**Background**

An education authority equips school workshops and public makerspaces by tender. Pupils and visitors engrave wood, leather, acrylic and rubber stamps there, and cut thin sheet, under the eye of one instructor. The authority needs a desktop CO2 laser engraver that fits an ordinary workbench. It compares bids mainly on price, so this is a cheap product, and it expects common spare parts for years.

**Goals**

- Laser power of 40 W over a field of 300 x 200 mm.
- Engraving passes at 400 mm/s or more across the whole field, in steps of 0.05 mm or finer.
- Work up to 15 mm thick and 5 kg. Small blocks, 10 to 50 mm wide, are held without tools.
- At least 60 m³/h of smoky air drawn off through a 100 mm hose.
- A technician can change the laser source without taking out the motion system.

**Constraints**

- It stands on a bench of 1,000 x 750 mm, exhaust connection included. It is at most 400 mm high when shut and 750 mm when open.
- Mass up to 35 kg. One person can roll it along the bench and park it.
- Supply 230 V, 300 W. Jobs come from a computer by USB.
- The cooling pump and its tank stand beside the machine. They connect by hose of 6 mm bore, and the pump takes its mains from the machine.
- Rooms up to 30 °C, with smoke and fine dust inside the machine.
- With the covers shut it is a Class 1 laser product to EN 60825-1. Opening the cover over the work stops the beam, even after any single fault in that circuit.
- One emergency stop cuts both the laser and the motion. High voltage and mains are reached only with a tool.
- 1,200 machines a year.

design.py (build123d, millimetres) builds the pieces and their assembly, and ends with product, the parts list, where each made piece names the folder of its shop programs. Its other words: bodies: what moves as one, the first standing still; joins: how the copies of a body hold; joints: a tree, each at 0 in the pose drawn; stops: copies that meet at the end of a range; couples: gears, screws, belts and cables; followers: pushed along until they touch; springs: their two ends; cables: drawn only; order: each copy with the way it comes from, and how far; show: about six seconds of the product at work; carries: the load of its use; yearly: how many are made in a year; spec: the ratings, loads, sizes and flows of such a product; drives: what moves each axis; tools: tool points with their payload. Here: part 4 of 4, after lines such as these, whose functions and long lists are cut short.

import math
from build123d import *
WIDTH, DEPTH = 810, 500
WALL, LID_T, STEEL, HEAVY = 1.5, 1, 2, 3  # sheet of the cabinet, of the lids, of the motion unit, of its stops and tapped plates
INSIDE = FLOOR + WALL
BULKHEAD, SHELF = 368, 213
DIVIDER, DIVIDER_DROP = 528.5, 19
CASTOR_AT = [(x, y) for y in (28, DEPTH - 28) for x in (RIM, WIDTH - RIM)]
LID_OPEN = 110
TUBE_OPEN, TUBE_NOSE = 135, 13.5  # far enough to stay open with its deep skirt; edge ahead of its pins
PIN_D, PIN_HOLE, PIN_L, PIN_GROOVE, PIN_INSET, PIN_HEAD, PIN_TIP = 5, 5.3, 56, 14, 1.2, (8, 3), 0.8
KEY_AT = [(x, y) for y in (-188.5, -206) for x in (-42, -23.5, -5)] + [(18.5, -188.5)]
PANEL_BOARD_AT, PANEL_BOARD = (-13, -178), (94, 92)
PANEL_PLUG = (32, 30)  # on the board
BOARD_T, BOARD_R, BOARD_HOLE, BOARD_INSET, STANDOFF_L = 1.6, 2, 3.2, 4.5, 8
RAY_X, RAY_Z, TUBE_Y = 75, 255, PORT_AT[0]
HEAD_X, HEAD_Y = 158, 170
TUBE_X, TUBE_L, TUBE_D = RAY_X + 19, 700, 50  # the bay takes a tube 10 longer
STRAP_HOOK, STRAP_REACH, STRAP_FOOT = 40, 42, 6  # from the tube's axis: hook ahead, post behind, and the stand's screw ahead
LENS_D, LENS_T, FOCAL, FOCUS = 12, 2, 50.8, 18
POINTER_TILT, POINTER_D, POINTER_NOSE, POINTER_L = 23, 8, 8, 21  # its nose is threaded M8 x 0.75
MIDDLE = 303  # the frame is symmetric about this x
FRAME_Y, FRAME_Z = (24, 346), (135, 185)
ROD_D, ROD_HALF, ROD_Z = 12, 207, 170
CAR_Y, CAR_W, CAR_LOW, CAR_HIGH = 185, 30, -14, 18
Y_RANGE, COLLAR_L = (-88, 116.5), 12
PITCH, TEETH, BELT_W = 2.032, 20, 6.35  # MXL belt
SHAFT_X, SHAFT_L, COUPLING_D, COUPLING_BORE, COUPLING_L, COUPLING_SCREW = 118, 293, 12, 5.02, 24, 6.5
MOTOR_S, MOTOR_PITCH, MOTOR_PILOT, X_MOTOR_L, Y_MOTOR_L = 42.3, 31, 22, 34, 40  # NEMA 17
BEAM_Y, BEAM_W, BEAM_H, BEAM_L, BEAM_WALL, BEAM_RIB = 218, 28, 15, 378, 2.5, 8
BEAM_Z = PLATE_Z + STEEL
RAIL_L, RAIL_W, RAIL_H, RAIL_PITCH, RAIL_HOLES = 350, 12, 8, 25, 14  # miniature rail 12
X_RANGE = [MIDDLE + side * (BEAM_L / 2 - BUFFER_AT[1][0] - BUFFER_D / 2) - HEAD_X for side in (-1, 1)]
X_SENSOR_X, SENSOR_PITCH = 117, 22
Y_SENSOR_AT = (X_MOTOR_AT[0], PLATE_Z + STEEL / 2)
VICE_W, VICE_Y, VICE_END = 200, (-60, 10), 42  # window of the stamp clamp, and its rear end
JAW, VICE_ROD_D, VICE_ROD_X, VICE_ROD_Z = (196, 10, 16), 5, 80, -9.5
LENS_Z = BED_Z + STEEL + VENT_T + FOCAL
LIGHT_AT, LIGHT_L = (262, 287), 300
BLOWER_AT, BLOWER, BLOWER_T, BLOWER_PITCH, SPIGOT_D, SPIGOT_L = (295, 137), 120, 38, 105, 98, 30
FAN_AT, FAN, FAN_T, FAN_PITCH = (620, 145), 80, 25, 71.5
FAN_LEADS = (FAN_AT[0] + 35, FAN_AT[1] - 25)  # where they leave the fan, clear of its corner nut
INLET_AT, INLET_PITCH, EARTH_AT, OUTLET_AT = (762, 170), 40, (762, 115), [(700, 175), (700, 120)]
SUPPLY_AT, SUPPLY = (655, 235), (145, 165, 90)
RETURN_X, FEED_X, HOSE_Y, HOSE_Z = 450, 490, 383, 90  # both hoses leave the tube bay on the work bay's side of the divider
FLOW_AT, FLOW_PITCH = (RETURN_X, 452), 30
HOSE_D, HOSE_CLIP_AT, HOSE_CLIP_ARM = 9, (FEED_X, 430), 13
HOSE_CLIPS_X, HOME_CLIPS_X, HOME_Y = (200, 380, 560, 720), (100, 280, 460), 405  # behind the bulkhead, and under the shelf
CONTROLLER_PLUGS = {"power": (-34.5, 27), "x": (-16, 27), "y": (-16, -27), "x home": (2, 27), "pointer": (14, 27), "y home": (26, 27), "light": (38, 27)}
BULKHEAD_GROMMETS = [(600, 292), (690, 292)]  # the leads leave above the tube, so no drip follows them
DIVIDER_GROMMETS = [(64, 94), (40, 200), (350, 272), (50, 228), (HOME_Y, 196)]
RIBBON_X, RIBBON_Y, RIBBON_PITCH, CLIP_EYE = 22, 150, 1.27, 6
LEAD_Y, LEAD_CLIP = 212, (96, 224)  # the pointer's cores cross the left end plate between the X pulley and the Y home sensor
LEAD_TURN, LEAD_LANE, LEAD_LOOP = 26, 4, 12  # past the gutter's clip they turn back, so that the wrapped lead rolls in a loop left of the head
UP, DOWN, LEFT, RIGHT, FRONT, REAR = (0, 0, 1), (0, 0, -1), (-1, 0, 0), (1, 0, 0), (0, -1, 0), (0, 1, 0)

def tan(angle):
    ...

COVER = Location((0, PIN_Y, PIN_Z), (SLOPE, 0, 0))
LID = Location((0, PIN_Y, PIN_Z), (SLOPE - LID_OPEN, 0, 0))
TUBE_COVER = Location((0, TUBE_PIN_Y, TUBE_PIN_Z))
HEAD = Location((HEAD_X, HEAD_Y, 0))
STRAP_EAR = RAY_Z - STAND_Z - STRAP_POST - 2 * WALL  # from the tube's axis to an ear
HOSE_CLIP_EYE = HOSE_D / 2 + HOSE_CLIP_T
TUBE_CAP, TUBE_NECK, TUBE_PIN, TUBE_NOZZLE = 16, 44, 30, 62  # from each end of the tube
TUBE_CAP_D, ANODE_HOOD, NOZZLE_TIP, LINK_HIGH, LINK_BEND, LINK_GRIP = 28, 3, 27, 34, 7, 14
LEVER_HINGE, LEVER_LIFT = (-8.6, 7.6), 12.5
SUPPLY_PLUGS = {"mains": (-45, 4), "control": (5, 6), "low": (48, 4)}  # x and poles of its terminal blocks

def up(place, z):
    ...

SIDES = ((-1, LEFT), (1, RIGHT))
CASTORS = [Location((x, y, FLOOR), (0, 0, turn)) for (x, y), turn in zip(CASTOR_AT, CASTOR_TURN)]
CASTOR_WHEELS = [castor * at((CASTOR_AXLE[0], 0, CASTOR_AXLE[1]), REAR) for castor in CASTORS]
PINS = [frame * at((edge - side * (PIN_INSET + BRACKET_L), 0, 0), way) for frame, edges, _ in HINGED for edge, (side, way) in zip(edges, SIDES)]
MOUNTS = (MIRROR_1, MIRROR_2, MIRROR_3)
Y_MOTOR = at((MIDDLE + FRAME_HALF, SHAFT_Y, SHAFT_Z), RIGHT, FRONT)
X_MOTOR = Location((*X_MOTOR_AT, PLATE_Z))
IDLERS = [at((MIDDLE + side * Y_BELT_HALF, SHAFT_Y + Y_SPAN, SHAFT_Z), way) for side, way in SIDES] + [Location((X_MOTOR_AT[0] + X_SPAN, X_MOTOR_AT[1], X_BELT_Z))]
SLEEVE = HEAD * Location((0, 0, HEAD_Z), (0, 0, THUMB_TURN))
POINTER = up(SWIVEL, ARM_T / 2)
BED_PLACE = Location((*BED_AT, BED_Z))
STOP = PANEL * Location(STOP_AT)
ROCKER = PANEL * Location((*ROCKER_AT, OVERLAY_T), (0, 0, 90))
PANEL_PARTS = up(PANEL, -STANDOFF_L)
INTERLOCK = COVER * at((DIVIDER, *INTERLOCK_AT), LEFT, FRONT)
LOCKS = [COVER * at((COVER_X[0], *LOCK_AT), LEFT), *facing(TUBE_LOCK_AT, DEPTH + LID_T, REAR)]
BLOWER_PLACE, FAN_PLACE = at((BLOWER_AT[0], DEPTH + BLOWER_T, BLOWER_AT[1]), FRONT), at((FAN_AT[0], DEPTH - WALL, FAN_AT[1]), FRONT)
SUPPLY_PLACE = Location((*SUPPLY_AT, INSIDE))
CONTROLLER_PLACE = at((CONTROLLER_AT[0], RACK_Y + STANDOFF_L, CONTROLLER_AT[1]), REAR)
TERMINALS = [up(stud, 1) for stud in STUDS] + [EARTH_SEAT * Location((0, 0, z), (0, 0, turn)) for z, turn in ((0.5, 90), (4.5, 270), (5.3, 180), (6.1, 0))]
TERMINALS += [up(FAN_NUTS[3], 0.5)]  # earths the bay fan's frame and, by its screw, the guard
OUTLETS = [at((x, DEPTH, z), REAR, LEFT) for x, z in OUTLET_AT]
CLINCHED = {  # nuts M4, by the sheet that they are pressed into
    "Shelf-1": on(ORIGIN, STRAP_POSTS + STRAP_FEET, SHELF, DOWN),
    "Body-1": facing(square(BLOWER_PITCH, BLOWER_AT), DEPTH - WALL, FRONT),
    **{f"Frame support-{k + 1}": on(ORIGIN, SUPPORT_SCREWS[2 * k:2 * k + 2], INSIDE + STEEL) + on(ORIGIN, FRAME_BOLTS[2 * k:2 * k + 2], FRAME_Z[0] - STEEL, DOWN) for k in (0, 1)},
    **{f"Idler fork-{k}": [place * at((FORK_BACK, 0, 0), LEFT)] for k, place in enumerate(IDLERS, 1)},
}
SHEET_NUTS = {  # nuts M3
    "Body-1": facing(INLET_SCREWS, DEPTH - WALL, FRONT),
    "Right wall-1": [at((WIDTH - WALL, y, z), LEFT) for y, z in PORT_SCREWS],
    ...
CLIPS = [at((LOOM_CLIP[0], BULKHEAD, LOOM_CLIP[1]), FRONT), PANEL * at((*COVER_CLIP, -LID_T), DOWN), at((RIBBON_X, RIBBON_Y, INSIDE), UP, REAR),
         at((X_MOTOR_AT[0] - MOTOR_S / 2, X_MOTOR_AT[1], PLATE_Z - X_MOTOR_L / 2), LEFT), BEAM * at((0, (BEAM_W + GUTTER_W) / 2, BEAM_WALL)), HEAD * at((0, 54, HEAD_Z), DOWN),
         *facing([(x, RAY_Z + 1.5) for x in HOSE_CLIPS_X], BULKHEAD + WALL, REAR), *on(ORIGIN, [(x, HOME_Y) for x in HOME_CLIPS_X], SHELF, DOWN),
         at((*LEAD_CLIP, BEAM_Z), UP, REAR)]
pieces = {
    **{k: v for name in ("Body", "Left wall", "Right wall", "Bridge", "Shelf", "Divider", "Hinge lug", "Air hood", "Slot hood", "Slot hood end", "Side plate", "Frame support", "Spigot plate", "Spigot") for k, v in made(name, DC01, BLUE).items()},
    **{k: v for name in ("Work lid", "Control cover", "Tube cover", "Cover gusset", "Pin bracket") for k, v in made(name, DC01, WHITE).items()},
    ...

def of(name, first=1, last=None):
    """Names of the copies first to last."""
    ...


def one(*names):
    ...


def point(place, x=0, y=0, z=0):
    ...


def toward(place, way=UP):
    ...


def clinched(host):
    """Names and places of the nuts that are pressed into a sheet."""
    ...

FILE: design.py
def latch_pins(k):
    return [copy for name in ("Pin bracket", "Hinge pin", "Pin spring", "Pin clip") for copy in of(name, 2 * k - 1, 2 * k)]


def mount_parts(k):
    return [copy for name, count in (("Mirror plate", 1), ("Mirror", 1), ("Mirror ring", 1), ("Adjuster", 3), ("Adjuster nut", 3), ("Mirror spring", 2), ("Spring screw", 2))
            for copy in of(name, count * (k - 1) + 1, count * k)]


def fork_of(k):
    return of("Castor fork", k) + of("Castor axle", k) + (of("Castor pedal", k) if k < 3 else [])


def wheel_of(k):
    return of("Castor tyre", k) + of("Castor hub", k)


# Mirror plates, idler forks and the pointer's swivel are set by their screws, hinge pins draw back, keys give 0.3, and the castors' pedals
# press their wheels; each is listed with the body that carries it
KEYS = len(KEY_AT)
STOP_UNIT = one("Stop body", "Stop bezel", "Stop head")
bodies = {
    "frame": one("Body"),
    "gantry": one("Left end plate", "Right end plate", "Beam", "Rail", "X motor caps", "X motor stator", "X belt", "Mirror perch")
    + [copy for name in ("Y carriage", "Ball bush", "Y belt clamp", "Beam stop", "Perch screw") for copy in of(name, 1, 2)]
    + [copy for name in ("Y clamp screw", "Beam screw", "Beam stop screw") for copy in of(name, 1, 4)]
    + [f"{name}-3" for name in ("Idler core", "Idler fork", "Idler axle", "Idler nut", "Tension screw", "Tension nut")]
    + [*clinched("Idler fork-3"), *clinched("Left end plate-1"), *clinched("Mirror perch-1")]
    + of("End plate screw", 1, 8) + of("Rail screw", 1, RAIL_HOLES) + of("Motor screw", 5, 8) + of("Home sensor", 2) + of("Home sensor fork", 2) + of("Sensor screw", 3, 4)
    + of("Cable clip", 4, 5) + of("Cable clip", 14) + of("Mirror stand", 2) + of("Stand screw", 3, 4) + mount_parts(2),
    "head": one("Ball block", "X carriage", "X belt clamp", "Head plate", "Wedge", "Sleeve", "Focus screw")
    + [copy for name in ("X clamp screw", "Buffer", "Buffer screw", "Wedge screw") for copy in of(name, 1, 2)] + [*clinched("X carriage-1")]
    + of("Block screw", 1, 4) + of("Head post", 1, 3) + of("Head screw", 1, 3) + of("Cable clip", 6) + mount_parts(3),
    "lens": one("Barrel", "Lens", "Lens cap", "Pointer bracket", "Bracket screw", "Pointer swivel", "Pointer screw", "Pointer"),
    "y drive": one("Y motor rotor", "Cross shaft", "Coupling", "Bearing inner") + of("Coupling screw", 1, 2) + of("Pulley", 1, 2) + of("Pulley screw", 1, 2),
    "x drive": one("X motor rotor") + of("Pulley", 3) + of("Pulley screw", 3),
    **{f"idler {k}": of("Idler", k) for k in (1, 2, 3)},
    "work lid": one("Work lid", "Window") + of("Window screw", 1, 6) + of("Window nut", 1, 6) + latch_pins(1),
    "control cover": one("Control cover", "Overlay", "Panel board", "Display", "Display face", "Lamp", "Stop body", "Stop bezel", "Stop nut", "Stop contacts", "Rocker housing", "Earth stud", "Ring terminal", "Earth nut")
    + of("Cable clip", 2) + of("Panel standoff", 1, 4) + of("Panel screw", 1, 4) + of("Key switch", 1, KEYS) + of("Key cap", 1, KEYS) + latch_pins(2),
    "tube cover": one("Tube cover") + of("Cover gusset", 1, 2) + of("Earth stud", 2) + of("Ring terminal", 2) + of("Earth nut", 2) + latch_pins(3),
    **{f"lock {k}": of("Lock screw", k) for k in (1, 2, 3)},
    "stop head": one("Stop head"),
    "rocker": one("Rocker"),
    "switch lever": one("Lid switch lever"),
    "jaw": one("Vice jaw") + of("Vice guide", 1, 2),
    "plug": one("Fan plug"),
    "exhaust rotor": one("Exhaust fan rotor"),
    "bay rotor": one("Bay fan rotor"),
    **{f"castor {k}": fork_of(k) for k in (1, 2, 3, 4)},
    **{f"wheel {k}": wheel_of(k) for k in (1, 2, 3, 4)},
}


def joined(how, first, others):
    return [[other, first, how] for other in others]


joins = [
    *joined("weld", "Body-1", one("Left wall", "Right wall", "Shelf", "Divider", "Air hood", "Slot hood")),
    *joined("weld", "Slot hood-1", one("Slot hood end")),
    *joined("weld", "Bridge-1", one("Left wall", "Right wall", "Hinge lug")),
    *joined("weld", "Shelf-1", one("Left wall", "Right wall", "Divider")),
    *[join for k, lid in enumerate(one("Work lid", "Control cover", "Tube cover")) for join in joined("weld", lid, of("Pin bracket", 2 * k + 1, 2 * k + 2))],
    *[join for end in one("Front member", "Rear member") for join in joined("weld", end, one("Left member", "Right member"))],
    *joined("weld", "Control cover-1", one("Earth stud")),
    *joined("weld", "Tube cover-1", of("Cover gusset", 1, 2) + of("Earth stud", 2)),
    *joined("weld", "Spigot plate-1", one("Spigot")),
    *joined("weld", "Bed-1", of("Vice end", 1, 2)),
    *[join for host in {**CLINCHED, **SHEET_NUTS} for join in joined("press", host, clinched(host))],
    *joined("press", "Body-1", of("Lock nut", 2, 3)),
    *joined("press", "Divider-1", of("Lock nut", 1)),
    *joined("press", "Control cover-1", of("Panel standoff", 1, 4)),
    *joined("press", "Rack-1", of("Rack standoff", 1, 4)),
    *joined("glue", "Left member-1", one("Bearing outer")),  # retaining compound
    *joined("press", "Cross shaft-1", one("Bearing inner")),  # ground bar h6, only a push fit in the ring
    *joined("tie", "Tube caps-1", of("Hose tie", 1, 2)),  # round the hoses on their nozzles
    *joined("tie", "Flow switch-1", of("Hose tie", 3, 4)),
    *joined("snap", "Body-1", of("Grommet", 1, 2) + of("Outlet", 1, 2)),
    *joined("snap", "Shelf-1", of("Grommet", 3, 6)),
    *joined("snap", "Divider-1", of("Grommet", 7, 11)),
    *joined("snap", "Control cover-1", one("Rocker housing")),
    *[[f"Pin clip-{k}", f"Hinge pin-{k}", "snap"] for k in range(1, 7)],
    *[[f"Vice clip-{k}", f"Vice rod-{(k + 1) // 2}", "snap"] for k in range(1, 5)],
    *joined("glue", "Control cover-1", one("Overlay")),
    *joined("glue", "Side plate-1", one("Insulator")),
    *joined("glue", "Vice jaw-1", of("Vice guide", 1, 2)),  # retaining compound, which cures with the rods in place
    *[[f"Ball bush-{k}", f"Y carriage-{k}", "glue"] for k in (1, 2)],  # retaining compound
    *[[f"Cable clip-{k}", host, "glue"] for k, host in enumerate(one("Shelf", "Control cover", "Body", "X motor stator", "Beam", "Head plate") + one("Shelf") * len(HOSE_CLIPS_X + HOME_CLIPS_X)
                                                                 + one("Left end plate"), 1)],
    *joined("glue", "Display-1", one("Display face")),
    *joined("solder", "Panel board-1", of("Key switch", 1, KEYS) + one("Display", "Lamp")),
    *joined("glue", "Laser tube-1", one("Tube caps") + of("Lead boot", 1, 2)),  # the boots are filled with silicone
    *joined("press", "Laser tube-1", one("Tube links")),
    *joined("glue", "Laser tube-1", of("Tube liner", 1, 2)),  # self-adhesive
    ["Vented plate-1", "Bed-1", "rests"],
]


def joint(name, kind, parent, child, place, way=UP, **more):
    return {"name": name, "type": kind, "on": parent, "moves": child, "at": point(place), "axis": toward(place, way), **more}


VICE_OPEN = VICE_Y[1] - VICE_Y[0] - JAW[1]
LOCK_OUT = 12 * 360
joints = [
    joint("y", "slide", "frame", "gantry", Location((MIDDLE - ROD_HALF, CAR_Y, ROD_Z)), REAR, range=Y_RANGE),
    joint("x", "slide", "gantry", "head", Location((HEAD_X, BEAM_Y, BEAM_Z + BEAM_H + RAIL_H / 2)), RIGHT, range=X_RANGE),
    joint("focus", "slide", "head", "lens", up(HEAD, LENS_Z), range=[0, FOCUS], holds_by=one("Focus screw", "Barrel")),
    joint("y motor", "hinge", "frame", "y drive", Y_MOTOR),
    joint("x motor", "hinge", "gantry", "x drive", X_MOTOR),
    *[joint(f"idler {k}", "hinge", parent, f"idler {k}", place, way) for k, parent, place, way in zip((1, 2, 3), ("frame", "frame", "gantry"), IDLERS, (DOWN, UP, UP))],
    joint("work lid", "hinge", "frame", "work lid", LID, LEFT, range=[-LID_OPEN, 0], holds_by="hand"),
    *[joint(f"lock {k}", "screw", "frame", f"lock {k}", place, range=[0, LOCK_OUT], pitch=0.5, comes_out=True) for k, place in enumerate(LOCKS, 1)],
    joint("control cover", "hinge", "frame", "control cover", COVER, LEFT, range=[0, LID_OPEN], holds_by="hand", after={"lock 1": LOCK_OUT}),
    joint("tube cover", "hinge", "frame", "tube cover", TUBE_COVER, RIGHT, range=[0, TUBE_OPEN], holds_by="hand", after={"lock 2": LOCK_OUT, "lock 3": LOCK_OUT}),
    joint("stop", "slide", "control cover", "stop head", STOP, DOWN, range=[0, 4], holds_by=one("Stop head", "Stop body")),  # it latches, and a twist frees it
    joint("power", "hinge", "control cover", "rocker", up(ROCKER, 1.1), REAR, range=[0, 16], holds_by=one("Rocker", "Rocker housing")),
    joint("interlock", "hinge", "frame", "switch lever", INTERLOCK * Location(LEVER_HINGE), DOWN, range=[0, LEVER_LIFT - 2]),
    joint("vice", "slide", "frame", "jaw", BED_PLACE * Location((0, VICE_Y[0], VICE_ROD_Z)), REAR, range=[0, VICE_OPEN]),
    joint("plug", "slide", "frame", "plug", OUTLETS[0], range=[0, 20], loose=True),  # it sticks in the outlet's contacts
    joint("exhaust fan", "hinge", "frame", "exhaust rotor", BLOWER_PLACE),
    joint("bay fan", "hinge", "frame", "bay rotor", FAN_PLACE),
    *[joint(f"swivel {k}", "hinge", "frame", f"castor {k}", place) for k, place in enumerate(CASTORS, 1)],
    *[joint(f"wheel {k}", "hinge", f"castor {k}", f"wheel {k}", place) for k, place in enumerate(CASTOR_WHEELS, 1)],
]

stops = [{"joint": name, "at": value, "between": between} for name, value, between in (
    ("y", Y_RANGE[0], ["Y carriage-1", "Stop collar-1"]), ("y", Y_RANGE[1], ["Y carriage-1", "Stop collar-2"]),
    ("x", X_RANGE[0], ["Buffer-1", "Beam stop-1"]), ("x", X_RANGE[1], ["Buffer-2", "Beam stop-2"]),
    ("focus", 0, one("Barrel", "Sleeve")), ("focus", FOCUS, one("Pointer bracket", "Sleeve")),
    ("work lid", 0, one("Work lid", "Bridge")), ("work lid", -LID_OPEN, one("Work lid", "Body")),
    ("control cover", 0, one("Control cover", "Body")), ("control cover", LID_OPEN, one("Control cover", "Bridge")),
    ("tube cover", 0, one("Tube cover", "Body")), ("tube cover", TUBE_OPEN, one("Tube cover", "Bridge")),
    ("vice", 0, one("Vice jaw", "Bed")), ("vice", VICE_OPEN, one("Vice jaw", "Bed")))]

TURN = 360 / (TEETH * PITCH)  # degrees of a pulley for each millimetre of belt
couples = [  # the first two drive slides: a clamp rides on the belt's straight run
    {"follows": "x motor", "drive": "x", "ratio": TURN, "between": ["Pulley-3", "X belt clamp-1"], "belt": "X belt-1"},
    {"follows": "y motor", "drive": "y", "ratio": -TURN, "between": ["Pulley-1", "Y belt clamp-1"], "belt": "Y belt-1"},
    *[{"follows": f"idler {k}", "drive": motor, "between": [f"Idler-{k}", f"Pulley-{k}"], "belt": belt}
      for k, motor, belt in ((1, "y motor", "Y belt-1"), (2, "y motor", "Y belt-2"), (3, "x motor", "X belt-1"))],
]


# ---------------------------------------------------------------- order of assembly
def put(copies, way=UP, travel=40):
    return {"put": copies, "from": list(way), "travel": travel}


def led(copies, *moves):
    """Put in by several straight moves, given from its place outward."""
    return {"put": copies, "path": [list(move) for move in moves]}


def group(name, first, *steps):
    return {"group": name, "steps": [{"put": first}, *steps]}


def nuts_into(host):
    return [put([nut], toward(place), 8) for nut, place in clinched(host).items()]


def with_nuts(host, *steps):
    """A sheet with its nuts pressed in, to be put in as @ and its name."""
    return group(host, [host], *nuts_into(host), *steps)


def times(way, length):
    return [round(v * length, 3) for v in way]


def sprung_pins(k, *way_in):
    """Spring, pin and clip into both brackets of a lid."""
    return [step for n, inward in ((2 * k - 1, RIGHT), (2 * k, LEFT))
            for step in (led(of("Pin spring", n), *way_in), led(of("Hinge pin", n), times(inward, PIN_L + 2), *way_in), led(of("Pin clip", n), times(toward(PINS[n - 1], LEFT), 8), *way_in))]


def mirror_cell(k):
    back = toward(MOUNTS[k - 1])
    return group(f"mirror {k}", of("Mirror plate", k), put(of("Mirror", k), back), put(of("Mirror ring", k), back),
                 put(of("Adjuster nut", 3 * k - 2, 3 * k), back), put(of("Adjuster", 3 * k - 2, 3 * k), back))


def mirror_fitted(k):
    back = toward(MOUNTS[k - 1])
    return [put([f"@mirror {k}"], back, 25), put(of("Mirror spring", 2 * k - 1, 2 * k), back, 20), put(of("Spring screw", 2 * k - 1, 2 * k), back, 25)]


def idler_set(k):
    place = IDLERS[k - 1]
    return group(f"idler {k}", of("Idler fork", k), *nuts_into(f"Idler fork-{k}"), put(of("Idler", k) + of("Idler core", k), toward(place, LEFT)),
                 put(of("Idler axle", k), toward(place)), put(of("Idler nut", k), toward(place, DOWN)))


def threaded(copies):
    return {"put": copies, "in_place": "threaded"}


LID_OUT, COVER_OUT, COVER_IN = toward(LID), toward(COVER), toward(COVER, DOWN)
order = [
    # cabinet
    {"put": one("Body")},
    put(one("Air hood"), DOWN),
    group("slot hood", one("Slot hood"), put(one("Slot hood end"), LEFT)),
    put(["@slot hood"], DOWN),
    group("divider", one("Divider"), put(of("Lock nut", 1), RIGHT), *nuts_into("Divider-1")),
    put(["@divider"], RIGHT, 300),
    *nuts_into("Body-1"),
    put(of("Lock nut", 2, 3), FRONT),
    with_nuts("Shelf-1"),
    led(["@Shelf-1"], (0, 0, 3), (WIDTH + 10, 0, 0)),
    put(one("Left wall"), LEFT, 60),
    with_nuts("Right wall-1"),
    put(["@Right wall-1"], RIGHT, 60),
    put(one("Bridge")),
    put(one("Hinge lug")),
    put(of("Grommet", 1, 2), REAR),
    put(of("Grommet", 3, 4), UP, 20),
    put(of("Grommet", 5, 6), FRONT, 15),
    put(of("Grommet", 7, 11), RIGHT),
    *[put(of("Castor head", k) + fork_of(k) + wheel_of(k), DOWN) for k in (1, 2, 3, 4)],
    *[led(of(name, k), (0, 0, 20), (math.copysign(50, MIDDLE - x), 120 - y, 0), (0, 0, 240)) for k, (x, y) in enumerate(CASTOR_AT, 1) for name in ("Castor washer", "Castor nut")],
    led(of("Cable clip", 1), (0, -50, 0), (-40, 0, 0), (0, 0, 60)),
    led(of("Cable clip", 3), (0, 0, 10), (40, 0, 0), (0, 0, 250)),
    put(of("Cable clip", 7, 10), REAR, 140),
    led(of("Cable clip", 11, 13), (0, 0, -5), (0, -150, 0), (0, 0, 140)),
    # exhaust, fans and sockets
    with_nuts("Duct-1"),
    led(["@Duct-1"], (0, -170, 0), (0, 0, 260)),
    put(of("Duct screw", 1, 4), DOWN),
    put(one("Exhaust fan", "Exhaust fan rotor"), REAR),
    group("spigot", one("Spigot plate"), put(one("Spigot"), REAR)),
    put(["@spigot"], REAR),
    put(of("Exhaust screw", 1, 4), REAR, 60),
    led(one("Bay fan", "Bay fan rotor"), (0, -250, 0), (0, 0, 230)),
    put(one("Fan guard"), REAR),
    put(of("Fan screw", 1, 4), REAR),
    *[led(copies, (0, -220, 0), (0, 0, 230)) for copies in (of("Earth washer", 2), of("Ring terminal", 7), of("Fan nut", 1, 4))],
    put(one("Mains inlet") + of("Outlet", 1, 2) + one("Earth post"), REAR, 50),
    put(of("Inlet screw", 1, 2), REAR),
    *[put(copies, FRONT) for copies in (one("Earth washer"), of("Ring terminal", 3), of("Earth nut", 3), of("Ring terminal", 4), of("Ring terminal", 5), of("Ring terminal", 6), of("Earth nut", 4))],
    put(one("Fan plug"), REAR),
    *[led(one(name), (0, 0, 30), (0, -200, 0), (0, 0, 240)) for name in ("Hose clip", "Hose clip nut")],
    put(one("Hose clip screw"), DOWN),
    led(one("Flow switch"), (0, 0, 2), (0, -200, 0), (0, 0, 260)),
    put(of("Flow switch screw", 1, 2), DOWN),
    {"put": of("Hose tie", 3, 4), "in_place": "tied"},
    led(one("Light bar"), (0, -10, 0), (0, 0, -10), (0, -40, 0), (0, 0, 70)),
    put(of("Light screw", 1, 2), FRONT, 10),
    # controller and supply
    with_nuts("Rack-1", put(of("Rack standoff", 1, 4), FRONT), put(one("Controller"), REAR), put(of("Controller screw", 1, 4), REAR)),
    led(["@Rack-1"], (0, 60, 0), (-60, 0, 0), (0, 0, 260)),
    put(of("Rack screw", 1, 2), DOWN),
    put(one("Laser supply", "Supply terminals"), UP, 260),
    put(of("Supply screw", 1, 4), DOWN),
    # bed
    with_nuts("Frame support-1"),
    with_nuts("Frame support-2"),
    put(["@Frame support-1"], UP, 260),
    led(["@Frame support-2"], (0, -10, 0), (0, 0, 260)),
    put(of("Support screw", 1, 4), DOWN),
    put(of("Bed post", 1, 4), UP, 260),
    put(of("Post screw", 1, 4), DOWN),
    group("bed", one("Bed"), put(of("Vice end", 1, 2), DOWN), group("jaw", one("Vice jaw"), put(of("Vice guide", 1, 2), REAR), put(of("Vice spring", 1, 2), REAR)),
          put(["@jaw"], DOWN), put(of("Vice rod", 1, 2), FRONT, 130), put(of("Vice clip", 1, 4), DOWN)),
    put(["@bed"], UP, 230),
    put(of("Bed screw", 1, 4), UP, 210),
    put(one("Vented plate"), UP, 210),
    # head and gantry; screws and nuts of the moving parts, and the mirrors' spring screws, are set with thread locker
    *[with_nuts(host) for host in one("Left end plate", "X carriage", "Rear member", "Mirror perch")],
    *[mirror_cell(k) for k in (1, 2, 3)],
    *[idler_set(k) for k in (1, 2, 3)],
    group("head", one("Head plate"), put(of("Cable clip", 6), DOWN),
          group("lens tube", one("Sleeve"), put(one("Barrel"), UP, 60)),
          put(["@lens tube"], DOWN, 70), put(one("Wedge")), put(of("Wedge screw", 1, 2), DOWN, 70), put(one("Focus screw"), toward(SLEEVE, RIGHT)),
          group("pointer", one("Pointer swivel"), put(one("Pointer"), toward(POINTER))),
          put(one("Pointer bracket"), DOWN), put(one("Bracket screw"), LEFT), put(["@pointer"], RIGHT), put(one("Pointer screw"), FRONT),
          group("lens", one("Lens cap"), put(one("Lens"))), put(["@lens"], DOWN)),
    group("gantry", one("Beam"),
          put(one("Rail", "Ball block")), put(of("Rail screw", 3, RAIL_HOLES)), put(of("Rail screw", 1, 2)) | {"aside": {"Ball block-1": times(RIGHT, 60)}},
          put(["@Left end plate-1"], DOWN), put(one("Right end plate"), DOWN), put(of("Beam screw", 1, 4), DOWN),
          put(of("Home sensor", 2) + of("Home sensor fork", 2)), put(of("Sensor screw", 3, 4)),
          put(one("X motor caps", "X motor stator", "X motor rotor"), DOWN), put(of("Motor screw", 5, 8)), put(of("Pulley", 3)), put(of("Pulley screw", 3), RIGHT, 20),
          put(of("Cable clip", 5)),
          led(["@idler 3"], (-6, 0, 0), (0, -40, 0)), put(of("Tension nut", 3), FRONT), put(of("Tension screw", 3), RIGHT), threaded(one("X belt")),
          put(of("Beam stop", 1, 2)), put(of("Beam stop screw", 1, 2), LEFT), put(of("Beam stop screw", 3, 4), RIGHT), put(of("Cable clip", 14)),
          put(["@X carriage-1"]), put(of("Block screw", 1, 4)), led(one("X belt clamp"), (0, 2, 0), (0, 0, -30)), put(of("X clamp screw", 1, 2), FRONT),
          put(of("Buffer", 1, 2) + of("Head post", 1, 3)), put(of("Buffer screw", 1, 2))),
    # frame and Y axis
    *[group(f"carriage {k}", of("Y carriage", k), put(of("Ball bush", k), REAR, 70)) for k in (1, 2)],
    group("motion unit", one("Front member"),
          put(one("Left member", "Right member"), REAR), put(["@Rear member-1"], REAR),
          put(one("Bearing outer", "Bearing inner"), RIGHT),
          led(one("Y motor caps", "Y motor stator", "Y motor rotor"), (-40, 0, 0), (0, 40, 0), (0, 0, 80)), put(of("Motor screw", 1, 4), RIGHT),
          put(one("Coupling"), LEFT), put(one("Cross shaft"), LEFT, SHAFT_L + 40), put(of("Coupling screw", 1, 2)),
          put(of("Pulley", 1), LEFT), put(of("Pulley", 2), RIGHT), put(of("Pulley screw", 1, 2), FRONT, 12),
          *[led([f"@idler {k}"], (0, -6, 0), times(way, 40)) for k, (_, way) in enumerate(SIDES, 1)], put(of("Tension nut", 1), LEFT), put(of("Tension nut", 2), RIGHT), put(of("Tension screw", 1, 2), REAR),
          threaded(of("Y belt", 1, 2)),
          group("left rod", of("Y rod", 1), put(["@carriage 1"], FRONT, 220), put(of("Stop collar", 1), FRONT, 100), put(of("Stop collar", 2), REAR), put(of("Collar screw", 1, 2))),
          group("right rod", of("Y rod", 2), put(["@carriage 2"], FRONT, 220)),
          put(["@left rod"], LEFT, 60), put(["@right rod"], RIGHT, 60), put(of("Rod screw", 1, 2), FRONT), put(of("Rod screw", 3, 4), REAR),
          *[led(of("Y belt clamp", k), (0, 45, 0), (0, 0, 9), (side * 40, 0, 0)) for k, (side, _) in enumerate(SIDES, 1)], put(of("Y clamp screw", 1, 4)),
          put(of("Home sensor", 1) + of("Home sensor fork", 1), FRONT), put(of("Sensor screw", 1, 2), FRONT),
          put(["@gantry"], UP, 80), put(of("End plate screw", 1, 8)),
          put(["@Mirror perch-1"]), put(of("Perch screw", 1, 2)), put(of("Mirror stand", 2)), put(of("Stand screw", 3, 4)), *mirror_fitted(2),
          put(["@head"], UP, 90), put(of("Head screw", 1, 3)), *mirror_fitted(3)),
    led(["@motion unit"], (0, -8, 0), (0, 0, 220)),
    put(of("Frame screw", 1, 4), UP, 30),
    led(of("Cable clip", 4), (-3, 0, 0), (0, -100, 0), (25, 0, 0), (0, 0, 160)),
    # tube bay
    group("mount 1", of("Mirror stand", 1), *mirror_fitted(1)),
    put(["@mount 1"], UP, 120),
    put(of("Stand screw", 1, 2), UP, 120),
    led(of("Strap stand", 1, 2), (0, 0, 20), (0, 120, 0)),
    put(of("Strap stand screw", 1, 2) + of("Strap post", 1, 2), UP, 125),
    led(of("Tube strap", 1, 2), (0, 5.5, 0), (0, 0, 30), (0, 120, 0)),
    group("tube", one("Laser tube", "Tube caps", "Tube links", "Anode hood"), {"put": of("Tube liner", 1, 2), "in_place": "wound"}),
    led(["@tube"], (0, 0, 5), (TUBE_L + 30, 0, 0)),
    put(of("Strap spacer", 1, 2), UP, 90),
    led(of("Tube strap", 3, 4), (0, 4.4, 2.7), (0, 2, 6), (0, 20, 20), (0, 100, 0)) | {"turn": {"at": [0, TUBE_Y - STRAP_HOOK, RAY_Z + STRAP_EAR + WALL], "axis": RIGHT, "angle": 32}},
    put(of("Strap screw", 1, 2), UP, 90),
    led(of("Lead boot", 1, 2), (0, 12, 0), (0, 0, 90)),
    {"put": of("Hose tie", 1, 2), "in_place": "tied"},
    # lids
    put(one("Lid switch", "Lid switch lever"), LEFT, 12),
    put(of("Lid switch screw", 1, 2), LEFT, 15),
    put(of("Lid switch nut", 1, 2), RIGHT, 30),

    group("control cover", one("Control cover"),
          put(of("Pin bracket", 3, 4) + one("Earth stud"), COVER_IN), put(of("Panel standoff", 1, 4), COVER_OUT), put(one("Overlay"), COVER_OUT),
          put(one("Ring terminal") + of("Cable clip", 2), COVER_IN), put(one("Earth nut"), COVER_IN),
          group("panel", one("Panel board"), *[put(of("Key switch", k) + of("Key cap", k), COVER_OUT) for k in range(1, KEYS + 1)], put(one("Display", "Display face"), COVER_OUT), put(one("Lamp"), COVER_OUT)),
          put(["@panel"], COVER_IN), put(of("Panel screw", 1, 4), COVER_IN), put(one("Rocker housing", "Rocker"), COVER_OUT),
          put(STOP_UNIT, COVER_OUT), put(one("Stop nut"), COVER_IN), put(one("Stop contacts"), COVER_IN)),
    put(["@control cover"], COVER_OUT, 70),
    *sprung_pins(2, (0, 0, -16), (0, 20, 0), (0, 0, 12), (-290, 0, 0), (0, 0, -12), (0, -70, 0), (0, 0, 120)),
    put(of("Lock screw", 1), LEFT, 12),
    led(one("Gap strip"), (-40, 0, 0), (0, 0, -20), (0, -100, 0), (0, 0, 120)),  # after the pins, which pass through the gap
    put(of("Gap screw", 1, 2), LEFT, 12),
    group("tube cover", one("Tube cover"), put(of("Pin bracket", 5, 6) + of("Cover gusset", 1, 2) + of("Earth stud", 2), DOWN), put(of("Ring terminal", 2), DOWN), put(of("Earth nut", 2), DOWN)),
    put(["@tube cover"], UP, 130),
    *sprung_pins(3, (0, 0, -12), (0, 22, -16), (WIDTH, 0, 0)),
    put(of("Lock screw", 2, 3), REAR),
    group("side plate", one("Side plate"), put(one("Insulator"), LEFT)),
    put(["@side plate"], RIGHT),
    put(of("Side plate washer", 1, 4), RIGHT),
    put(of("Side plate screw", 1, 4), RIGHT),
    group("work lid", one("Work lid"), put(of("Pin bracket", 1, 2), toward(LID, DOWN)), put(one("Window"), toward(LID, DOWN)), put(of("Window screw", 1, 6), LID_OUT), put(of("Window nut", 1, 6), toward(LID, DOWN))),
    put(["@work lid"], toward(LID, FRONT)),
    *sprung_pins(1, times(toward(LID, DOWN), 20), (0, -40, 0)),
]


# ---------------------------------------------------------------- cables and hoses
def laid(d, finish, *runs):
    """Each run is a body and the corners of the way on it; between two runs the cable hangs free."""
    through = []
    for body, *corners in runs:
        points = [Vector(corner) for corner in corners]
        ways = [(b - a).normalized() for a, b in zip(points, points[1:])]
        room = [(b - a).length / (1 + (0 < k < len(ways) - 1)) for k, (a, b) in enumerate(zip(points, points[1:]))]
        marks = [(points[0], ways[0])]
        for k, corner in enumerate(points[1:-1]):
            reach = min(4 * d * tan(ways[k].get_angle(ways[k + 1]) / 2), room[k], room[k + 1])
            marks += [(corner - ways[k] * reach, ways[k]), (corner + ways[k + 1] * reach, ways[k + 1])]
        marks.append((points[-1], ways[-1]))
        through += [[body, [round(v, 2) for v in place], [round(v, 3) for v in way]] for k, (place, way) in enumerate(marks) if k == 0 or (place - marks[k - 1][0]).length > 0.5]
    return {"d": d, "finish": finish, "through": through}


def moved(place, x=0, y=0, z=0):
    return tuple(Vector(place) + Vector(x, y, z))


def supply_pole(block, pole, y=0):
    x, poles = SUPPLY_PLUGS[block]
    return point(SUPPLY_PLACE, x + 5 * pole - 2.5 * (poles - 1), y - SUPPLY[1] / 2 - 12, 15)


def from_controller(plug, y):
    """The socket on the board, and the first corner behind it."""
    socket = point(CONTROLLER_PLACE, *CONTROLLER_PLUGS[plug], BOARD_T + 3)
    return socket, (socket[0], y, socket[2])


def loom(lane):
    """A wire's corners in the two clips. The loom crosses the hinge along its line, so that it mostly twists."""
    across, deep = (4 * (lane % 3) - 4, CLIP_EYE + 4 * (lane // 3) - 2) if lane < 6 else (-2, CLIP_EYE)
    corner = point(CLIPS[0], 30 + across, across, deep)
    return [corner, point(CLIPS[0], -4, across, deep)], [point(CLIPS[1], x, across, deep) for x in (4, -22 - across)]


def below(place, z):
    return place[0], place[1], z


def under(place, x, y, z, drop):
    return point(place, x, y, z), point(place, x, y, z - drop)


def from_terminal(k, reach=10):
    """The mouth of a ring terminal, and the first corner behind it."""
    return [point(TERMINALS[k - 1], 14 + x, 0, 1.9) for x in (0, reach)]


def mains_core(k, finish):
    """From the inlet through the stop button and the rocker switch to the supply, and on to the outlets."""
    side, (rise, hang), (fall, back) = 2 * k - 1, loom(k), loom(k + 3)
    tab = (INLET_AT[0] + 7 * side, DEPTH - 32, INLET_AT[1] + 3)
    stop_in, stop_out = under(STOP, -5 * side, 14, -47, 16 + 4 * k), under(STOP, -5 * side, -14, -47, 16)
    rocker_in, rocker_out = under(ROCKER, 10, 5.5 * -side, -26, 16), under(ROCKER, 0, 5.5 * -side, -26, 22)
    pole, front = supply_pole("mains", 3 - k), supply_pole("mains", 3 - k, -24 - 4 * k)
    outlets = [(x - 9 * side, DEPTH - 30, z - 4) for x, z in OUTLET_AT]
    return [
        laid(2.4, finish, ("frame", tab, moved(tab, y=-30), (rise[0][0], 400, tab[2]), below(rise[0], tab[2]), *rise), ("control cover", *hang, below(moved(hang[1], x=2), stop_in[1][2]), *stop_in[::-1])),
        laid(2.4, finish, ("control cover", *stop_out, *rocker_in[::-1])),
        laid(2.4, finish, ("control cover", *rocker_out, moved(back[1], 12, -60, -20), *back[::-1]), ("frame", *fall[::-1], below(fall[0], pole[2]), (fall[0][0], front[1], pole[2]), front, pole)),
        laid(2.4, finish, ("frame", pole, moved(pole, y=-18), (570 - 4 * k, pole[1] - 18, 84), (570 - 4 * k, 325, 84), (outlets[1][0], 330, 84), below(moved(outlets[1], y=-24), 84), moved(outlets[1], y=-24), outlets[1])),
        laid(2.4, finish, ("frame", outlets[1], moved(outlets[1], y=-14), moved(outlets[0], y=-14), outlets[0])),
    ]


def ribbon(plug, lanes, *on_gantry):
    """Cores of the flat cable, which lies on the floor and rolls in a loop at the left wall."""
    (y, z), cores = DIVIDER_GROMMETS[0], []
    for lane in lanes:
        off, pin = (lane - 4) * RIBBON_PITCH, (lane - sum(lanes) / len(lanes)) * 1.5
        socket, corner = [moved(place, x=pin) for place in from_controller(plug, y + 2 * (lane % 3) - 2)]
        bunch, flat = z + 2 * (lane // 3) - 2, INSIDE + 2.5
        cores.append(laid(1.2, GREY_PVC, ("frame", socket, corner, below(corner, bunch), (510, corner[1], bunch), (470, y + off, flat), (RIBBON_X + off, y + off, flat), (RIBBON_X + off, RIBBON_Y + 110, flat)),
                          ("gantry", point(CLIPS[3], 66, off, CLIP_EYE), point(CLIPS[3], -34, off, CLIP_EYE), *[moved(place, pin * way[0], pin * way[1], pin * way[2]) for place, way in on_gantry])))
    return cores


EARTH, BLACK_PVC, GREY_PVC = "#9ac83c plastic", "black rubber", "light grey plastic"
X_SOCKET, Y_SOCKET = point(X_MOTOR, 0, -MOTOR_S / 2 - 3, 5 - X_MOTOR_L), point(Y_MOTOR, 0, -MOTOR_S / 2 - 3, 5 - Y_MOTOR_L)
CATHODE, ANODE = [(TUBE_X + along, TUBE_Y + 19, RAY_Z) for along in (TUBE_PIN, TUBE_L - TUBE_PIN)]
WATER_OUT, WATER_IN = [(TUBE_X + along, TUBE_Y - TUBE_CAP_D / 2 - ANODE_HOOD, RAY_Z) for along in (TUBE_CAP / 2, TUBE_L - TUBE_CAP / 2)]
LOW_WAY, HIGH_WAY = [(x, BULKHEAD, z) for x, z in BULKHEAD_GROMMETS]
SENSE_WAY, HOSE_RUN = (DIVIDER, *DIVIDER_GROMMETS[4]), BULKHEAD + WALL + CLIP_EYE
HIGH_VOLTAGE = point(SUPPLY_PLACE, 50, SUPPLY[1] / 2 + 8, 60)
PANEL_SOCKET = under(PANEL_PARTS, PANEL_BOARD_AT[0] + PANEL_PLUG[0], PANEL_BOARD_AT[1] + PANEL_PLUG[1], -BOARD_T - 3, 22)
LEAD_START = point(CLIPS[4], LEAD_TURN / 2, LEAD_LANE, CLIP_EYE)
LEAD_CORES = [(RIBBON_X, 156, 202), *[(x, y, BEAM_Z + CLIP_EYE) for x, y in ((RIBBON_X, LEAD_Y), (LEAD_CLIP[0], LEAD_Y), (LEAD_CLIP[0], LEAD_START[1] - 2 * LEAD_LANE))],
              *[point(CLIPS[4], LEAD_TURN, side * LEAD_LANE, CLIP_EYE) for side in (-1, 1)], LEAD_START]
LID_TAGS = [under(INTERLOCK * Rotation(-90, 0, 0), x, -3.2, -9.3, 12) for x in (-8, 0.8)]

# Rails: mains 230 V 1.3 A from the inlet's 5 A fuse, through both poles of the stop button and the rocker switch, to the
#   laser supply, two outlets (pump, exhaust fan) and the bay fan; so the stop button cuts the tube and the drives.
#   The supply gives the tube 26 kV to strike and 4 to 20 mA, the controller 24 V 1 A (it takes 0.7) and the panel board 5 V 1 A.
#   The controller makes its own 5 V 0.5 A, and fires the tube through the same lead that feeds it.
# X and Y motor: an A4988 each on the controller (24 V, 1.3 A a phase, quarter steps), by the flat cable and by a 4-core lead.
# Home sensors: 5 V, two inputs of the controller, by the flat cable (X) and a 3-core lead (Y). No brakes or encoders.
# Pointer 5 V by the flat cable; light bar 24 V; panel board 5 V from the supply, to which it sends the power level,
#   capped so that the whole machine draws at most 300 W.
# Plugs on the controller: the 24 V supply and the light bar take JST VH, motors and 5 V leads JST XH, so a 5 V lead can't be put on 24 V.
#   The USB lines pass a TVS array behind their socket.
# Lid switch, flow switch and the panel board's enable transistor: in series in the supply's protection loop.
#   The two low-voltage leads that share the loom with the mains are sheathed, so doubly insulated.
#   The flow switch lies in the return hose, so it closes only on water that has been through the tube.
# Earth: from the inlet to the post, and from there to the supply, the outlets, the bay fan, the control cover and the tube cover.
# The two fans run straight from the mains; nothing controls them, so they are no drives.
cables = [
    *mains_core(0, "blue plastic"),
    *mains_core(1, "brown plastic"),  # live: the inlet's fused pole, on the left as seen from outside, and the outlets' right pole
    laid(2.4, EARTH, ("frame", *from_terminal(3), (INLET_AT[0], 450, 140), (INLET_AT[0], 450, INLET_AT[1] + 7), (INLET_AT[0], DEPTH - 32, INLET_AT[1] + 7))),
    laid(2.4, EARTH, ("frame", *from_terminal(4), (740, 480, 90), (740, 440, 80), (740, 108, 80), supply_pole("mains", 1, -32), supply_pole("mains", 1))),
    *[laid(2.4, EARTH, ("frame", *from_terminal(5), (734, DEPTH - 50, z + 8), (x, DEPTH - 50, z + 8), (x, DEPTH - 30, z + 8))) for x, z in OUTLET_AT],
    laid(2.4, EARTH, ("frame", *from_terminal(6), (782, 420, 130), (660, 400, 190), moved(below(LOW_WAY, 200), 2, -16), moved(LOW_WAY, 2, -16), moved(LOW_WAY, 2, 40),
                      (664, 440, 292), (680, 470, 300), (664, 470, 308)), ("tube cover", *from_terminal(2)[::-1])),
    laid(2.4, EARTH, ("frame", *from_terminal(7, 9), (from_terminal(7, 9)[1][0], DEPTH - 50, OUTLET_AT[0][1] + 8), (OUTLET_AT[0][0], DEPTH - 50, OUTLET_AT[0][1] + 8),
                      (OUTLET_AT[0][0], DEPTH - 30, OUTLET_AT[0][1] + 8))),
    *[laid(1.8, BLACK_PVC, ("frame", (OUTLET_AT[1][0] + x, DEPTH - 30, OUTLET_AT[1][1] - 4), (OUTLET_AT[1][0] + x, 458, OUTLET_AT[1][1] - 4),
                            *[(FAN_LEADS[0] + x / 4, y, FAN_LEADS[1]) for y in (458, DEPTH - WALL - FAN_T)])) for x in (-9, 9)],
    laid(5, BLACK_PVC, ("frame", (BLOWER_AT[0] + BLOWER / 2, DEPTH + 36, 190), (400, DEPTH + 36, 190), (OUTLET_AT[0][0] - 90, DEPTH + 66, OUTLET_AT[0][1])), ("plug", point(OUTLETS[0], z=50), point(OUTLETS[0], z=36))),
    laid(5, "red rubber", ("frame", ANODE, moved(ANODE, y=26), (ANODE[0], ANODE[1] + 26, HIGH_WAY[2]), moved(HIGH_WAY, y=ANODE[1] + 26 - BULKHEAD), moved(HIGH_WAY, y=-22),
                           moved(HIGH_VOLTAGE, y=22), HIGH_VOLTAGE)),
    laid(2, BLACK_PVC, ("frame", CATHODE, moved(CATHODE, y=18), (170, CATHODE[1] + 18, 288), (170, 410, 288), (170, HOSE_RUN, RAY_Z + 14), (186, HOSE_RUN, RAY_Z + 6.5), (580, HOSE_RUN, RAY_Z + 6.5),
                        moved(LOW_WAY, -2, 20, -16), moved(LOW_WAY, -2, 20), moved(LOW_WAY, -2, -14), (576, 340, 180), (576, 128, 104), supply_pole("mains", 0, -14), supply_pole("mains", 0))),
    laid(4, GREY_PVC, ("frame", supply_pole("low", 1.5), supply_pole("low", 1.5, -40), *from_controller("power", 50)[::-1])),
    laid(4, GREY_PVC, ("frame", supply_pole("control", 4), supply_pole("control", 4, -20), (loom(5)[0][0][0], 120, 110), below(loom(5)[0][0], 110), *loom(5)[0]),
         ("control cover", loom(5)[1][0], moved(loom(5)[1][1], x=-44), (620, 250, 275), *PANEL_SOCKET[::-1])),
    laid(2.4, EARTH, ("frame", *from_terminal(6), (loom(2)[0][0][0], 420, 140), below(loom(2)[0][0], 140), *loom(2)[0]),
         ("control cover", loom(2)[1][0], moved(loom(2)[1][1], x=-30), *from_terminal(1, 14)[::-1])),
    laid(1.6, BLACK_PVC, ("frame", supply_pole("control", 1), supply_pole("control", 1, -50), (560, 52, DIVIDER_GROMMETS[3][1]), (518, 52, DIVIDER_GROMMETS[3][1]), *LID_TAGS[0][::-1])),
    laid(1.6, BLACK_PVC, ("frame", *LID_TAGS[1], (518, 48, DIVIDER_GROMMETS[3][1]), (542, 48, DIVIDER_GROMMETS[3][1]), (542, 300, 194), moved(SENSE_WAY, 14, -2.4, -1.6), moved(SENSE_WAY, -20, -2.4, -1.6),
                          (FLOW_AT[0] - 4, FLOW_AT[1], 150), (FLOW_AT[0] - 4, FLOW_AT[1], HOSE_Z + 11))),
    laid(3.2, GREY_PVC, ("frame", (FLOW_AT[0] + 4, FLOW_AT[1], HOSE_Z + 11), (FLOW_AT[0] + 4, FLOW_AT[1], 140), moved(SENSE_WAY, -20, 1.8, -1.6), moved(SENSE_WAY, 30, 1.8, -1.6), (560, 355, 118), (loom(6)[0][0][0], 345, 118), below(loom(6)[0][0], 150), *loom(6)[0]),
         ("control cover", loom(6)[1][0], moved(loom(6)[1][1], x=-40), (624, 250, 275), *[moved(place, x=5) for place in PANEL_SOCKET[::-1]])),
    laid(4, GREY_PVC, ("frame", *from_controller("y", DIVIDER_GROMMETS[1][0]), (640, *DIVIDER_GROMMETS[1]), (500, *DIVIDER_GROMMETS[1]), below(Y_SOCKET, DIVIDER_GROMMETS[1][1]), Y_SOCKET)),
    *ribbon("x", (0, 1, 2, 3), (moved(X_SOCKET, y=-10), RIGHT), (X_SOCKET, RIGHT)),
    *ribbon("x home", (4, 5, 6), ((RIBBON_X, 156, 196), UP), ((100, 160, 196), UP), ((X_SENSOR_X, 164, 196), RIGHT), ((X_SENSOR_X, 172, BEAM_Z + BOARD_T), RIGHT)),
    *ribbon("pointer", (7, 8), *[(corner, UP) for corner in LEAD_CORES]),
    laid(4, BLACK_PVC, ("gantry", LEAD_START, point(CLIPS[4], -4, LEAD_LANE, CLIP_EYE), (HEAD_X - LEAD_LOOP, LEAD_START[1], BEAM_Z + 2 * BEAM_WALL)),  # loose in the gutter, 220 from clip to clip
         ("head", point(CLIPS[5], -LEAD_LOOP, 0, CLIP_EYE), point(CLIPS[5], 62, 0, CLIP_EYE), (HEAD_X + 66, HEAD_Y + 30, 246)),
         ("lens", point(POINTER, z=POINTER_L + 12), point(POINTER, z=POINTER_L))),
    laid(2.5, GREY_PVC, ("frame", *from_controller("y home", 60), (552, 60, 200), moved(SENSE_WAY, 23, 0, 2.4), moved(SENSE_WAY, -20, 0, 2.4),
                         (HOME_CLIPS_X[-1] + 20, HOME_Y, SHELF - CLIP_EYE), (Y_SENSOR_AT[0] - 18, HOME_Y, SHELF - CLIP_EYE),
                         (Y_SENSOR_AT[0] - 18, 330, SHELF - CLIP_EYE), (Y_SENSOR_AT[0] - 3, 330, 203), (Y_SENSOR_AT[0] - 3, FRAME_Y[1] - STEEL - BOARD_T, 203))),
    laid(3, BLACK_PVC, ("frame", *from_controller("light", 70), (566, 70, 200), (566, *DIVIDER_GROMMETS[2]), (500, *DIVIDER_GROMMETS[2]),
                        (440, BULKHEAD - 6, LIGHT_AT[1]), (LIGHT_AT[0] + LIGHT_L / 2 - 10, BULKHEAD - 6, LIGHT_AT[1]))),
    *[laid(HOSE_D, "white rubber", ("frame", *corners)) for corners in (  # silicone hose 6 x 9, from the pump and back to its bucket
        [(FEED_X, DEPTH + 60, HOSE_Z), (FEED_X, 480, HOSE_Z), (FEED_X, 445, INSIDE + HOSE_CLIP_EYE), (FEED_X, HOSE_Y, INSIDE + HOSE_CLIP_EYE), (FEED_X, HOSE_Y, RAY_Z),
         (HOSE_CLIPS_X[2] - 8, HOSE_RUN, RAY_Z), (WATER_IN[0], HOSE_RUN, RAY_Z), WATER_IN],
        [WATER_OUT, (WATER_OUT[0], HOSE_RUN, RAY_Z), (HOSE_CLIPS_X[1] + 8, HOSE_RUN, RAY_Z), (RETURN_X, HOSE_Y, RAY_Z), (RETURN_X, HOSE_Y, HOSE_Z), (RETURN_X, FLOW_AT[1] - 28, HOSE_Z)],
        [(RETURN_X, FLOW_AT[1] + 28, HOSE_Z), (RETURN_X, DEPTH + 60, HOSE_Z)])],
]

product = {
    "name": "Desktop CO2 laser engraver",
    "yearly": 1200,
    "pieces": pieces,
    "bodies": bodies,
    "joins": joins,
    "joints": joints,
    "stops": stops,
    "couples": couples,
    "followers": [{"joint": "interlock", "between": one("Lid switch lever", "Work lid"), "toward": -1}],
    "springs": [{"copy": f"Vice spring-{k}", "from": ["jaw", point(BED_PLACE, side * VICE_ROD_X, VICE_Y[0] + JAW[1], VICE_ROD_Z)],
                 "to": ["frame", point(BED_PLACE, side * VICE_ROD_X, VICE_END, VICE_ROD_Z)]} for k, (side, _) in enumerate(SIDES, 1)],
    "drives": [  # a third of the holding torque is left at speed
        {"joint": "x", "by": one("X motor stator", "X motor rotor"), "rated": 13, "peak": 40, "speed": 500},
        {"joint": "y", "by": one("Y motor stator", "Y motor rotor"), "rated": 22, "peak": 65, "speed": 300},
    ],
    "tools": [{"on": "Lens cap-1", "at": point(HEAD, z=LENS_Z - FOCAL), "payload_kg": 0}],
    "cables": cables,
    "order": order,
    "show": [
        {"move": {"x": X_RANGE[0], "y": Y_RANGE[1]}, "seconds": 1},
        {"move": {"x": X_RANGE[1]}, "seconds": 1},
        {"move": {"y": Y_RANGE[0]}, "seconds": 1},
        {"move": {"x": X_RANGE[0]}, "seconds": 1},
        {"move": {"x": 0, "y": 0}, "seconds": 1},
    ],
    "carries": [{"on": one("Vented plate"), "newtons": 50}],
    "spec": {"grams": 32000, "volts": 230, "watts": 300},
}
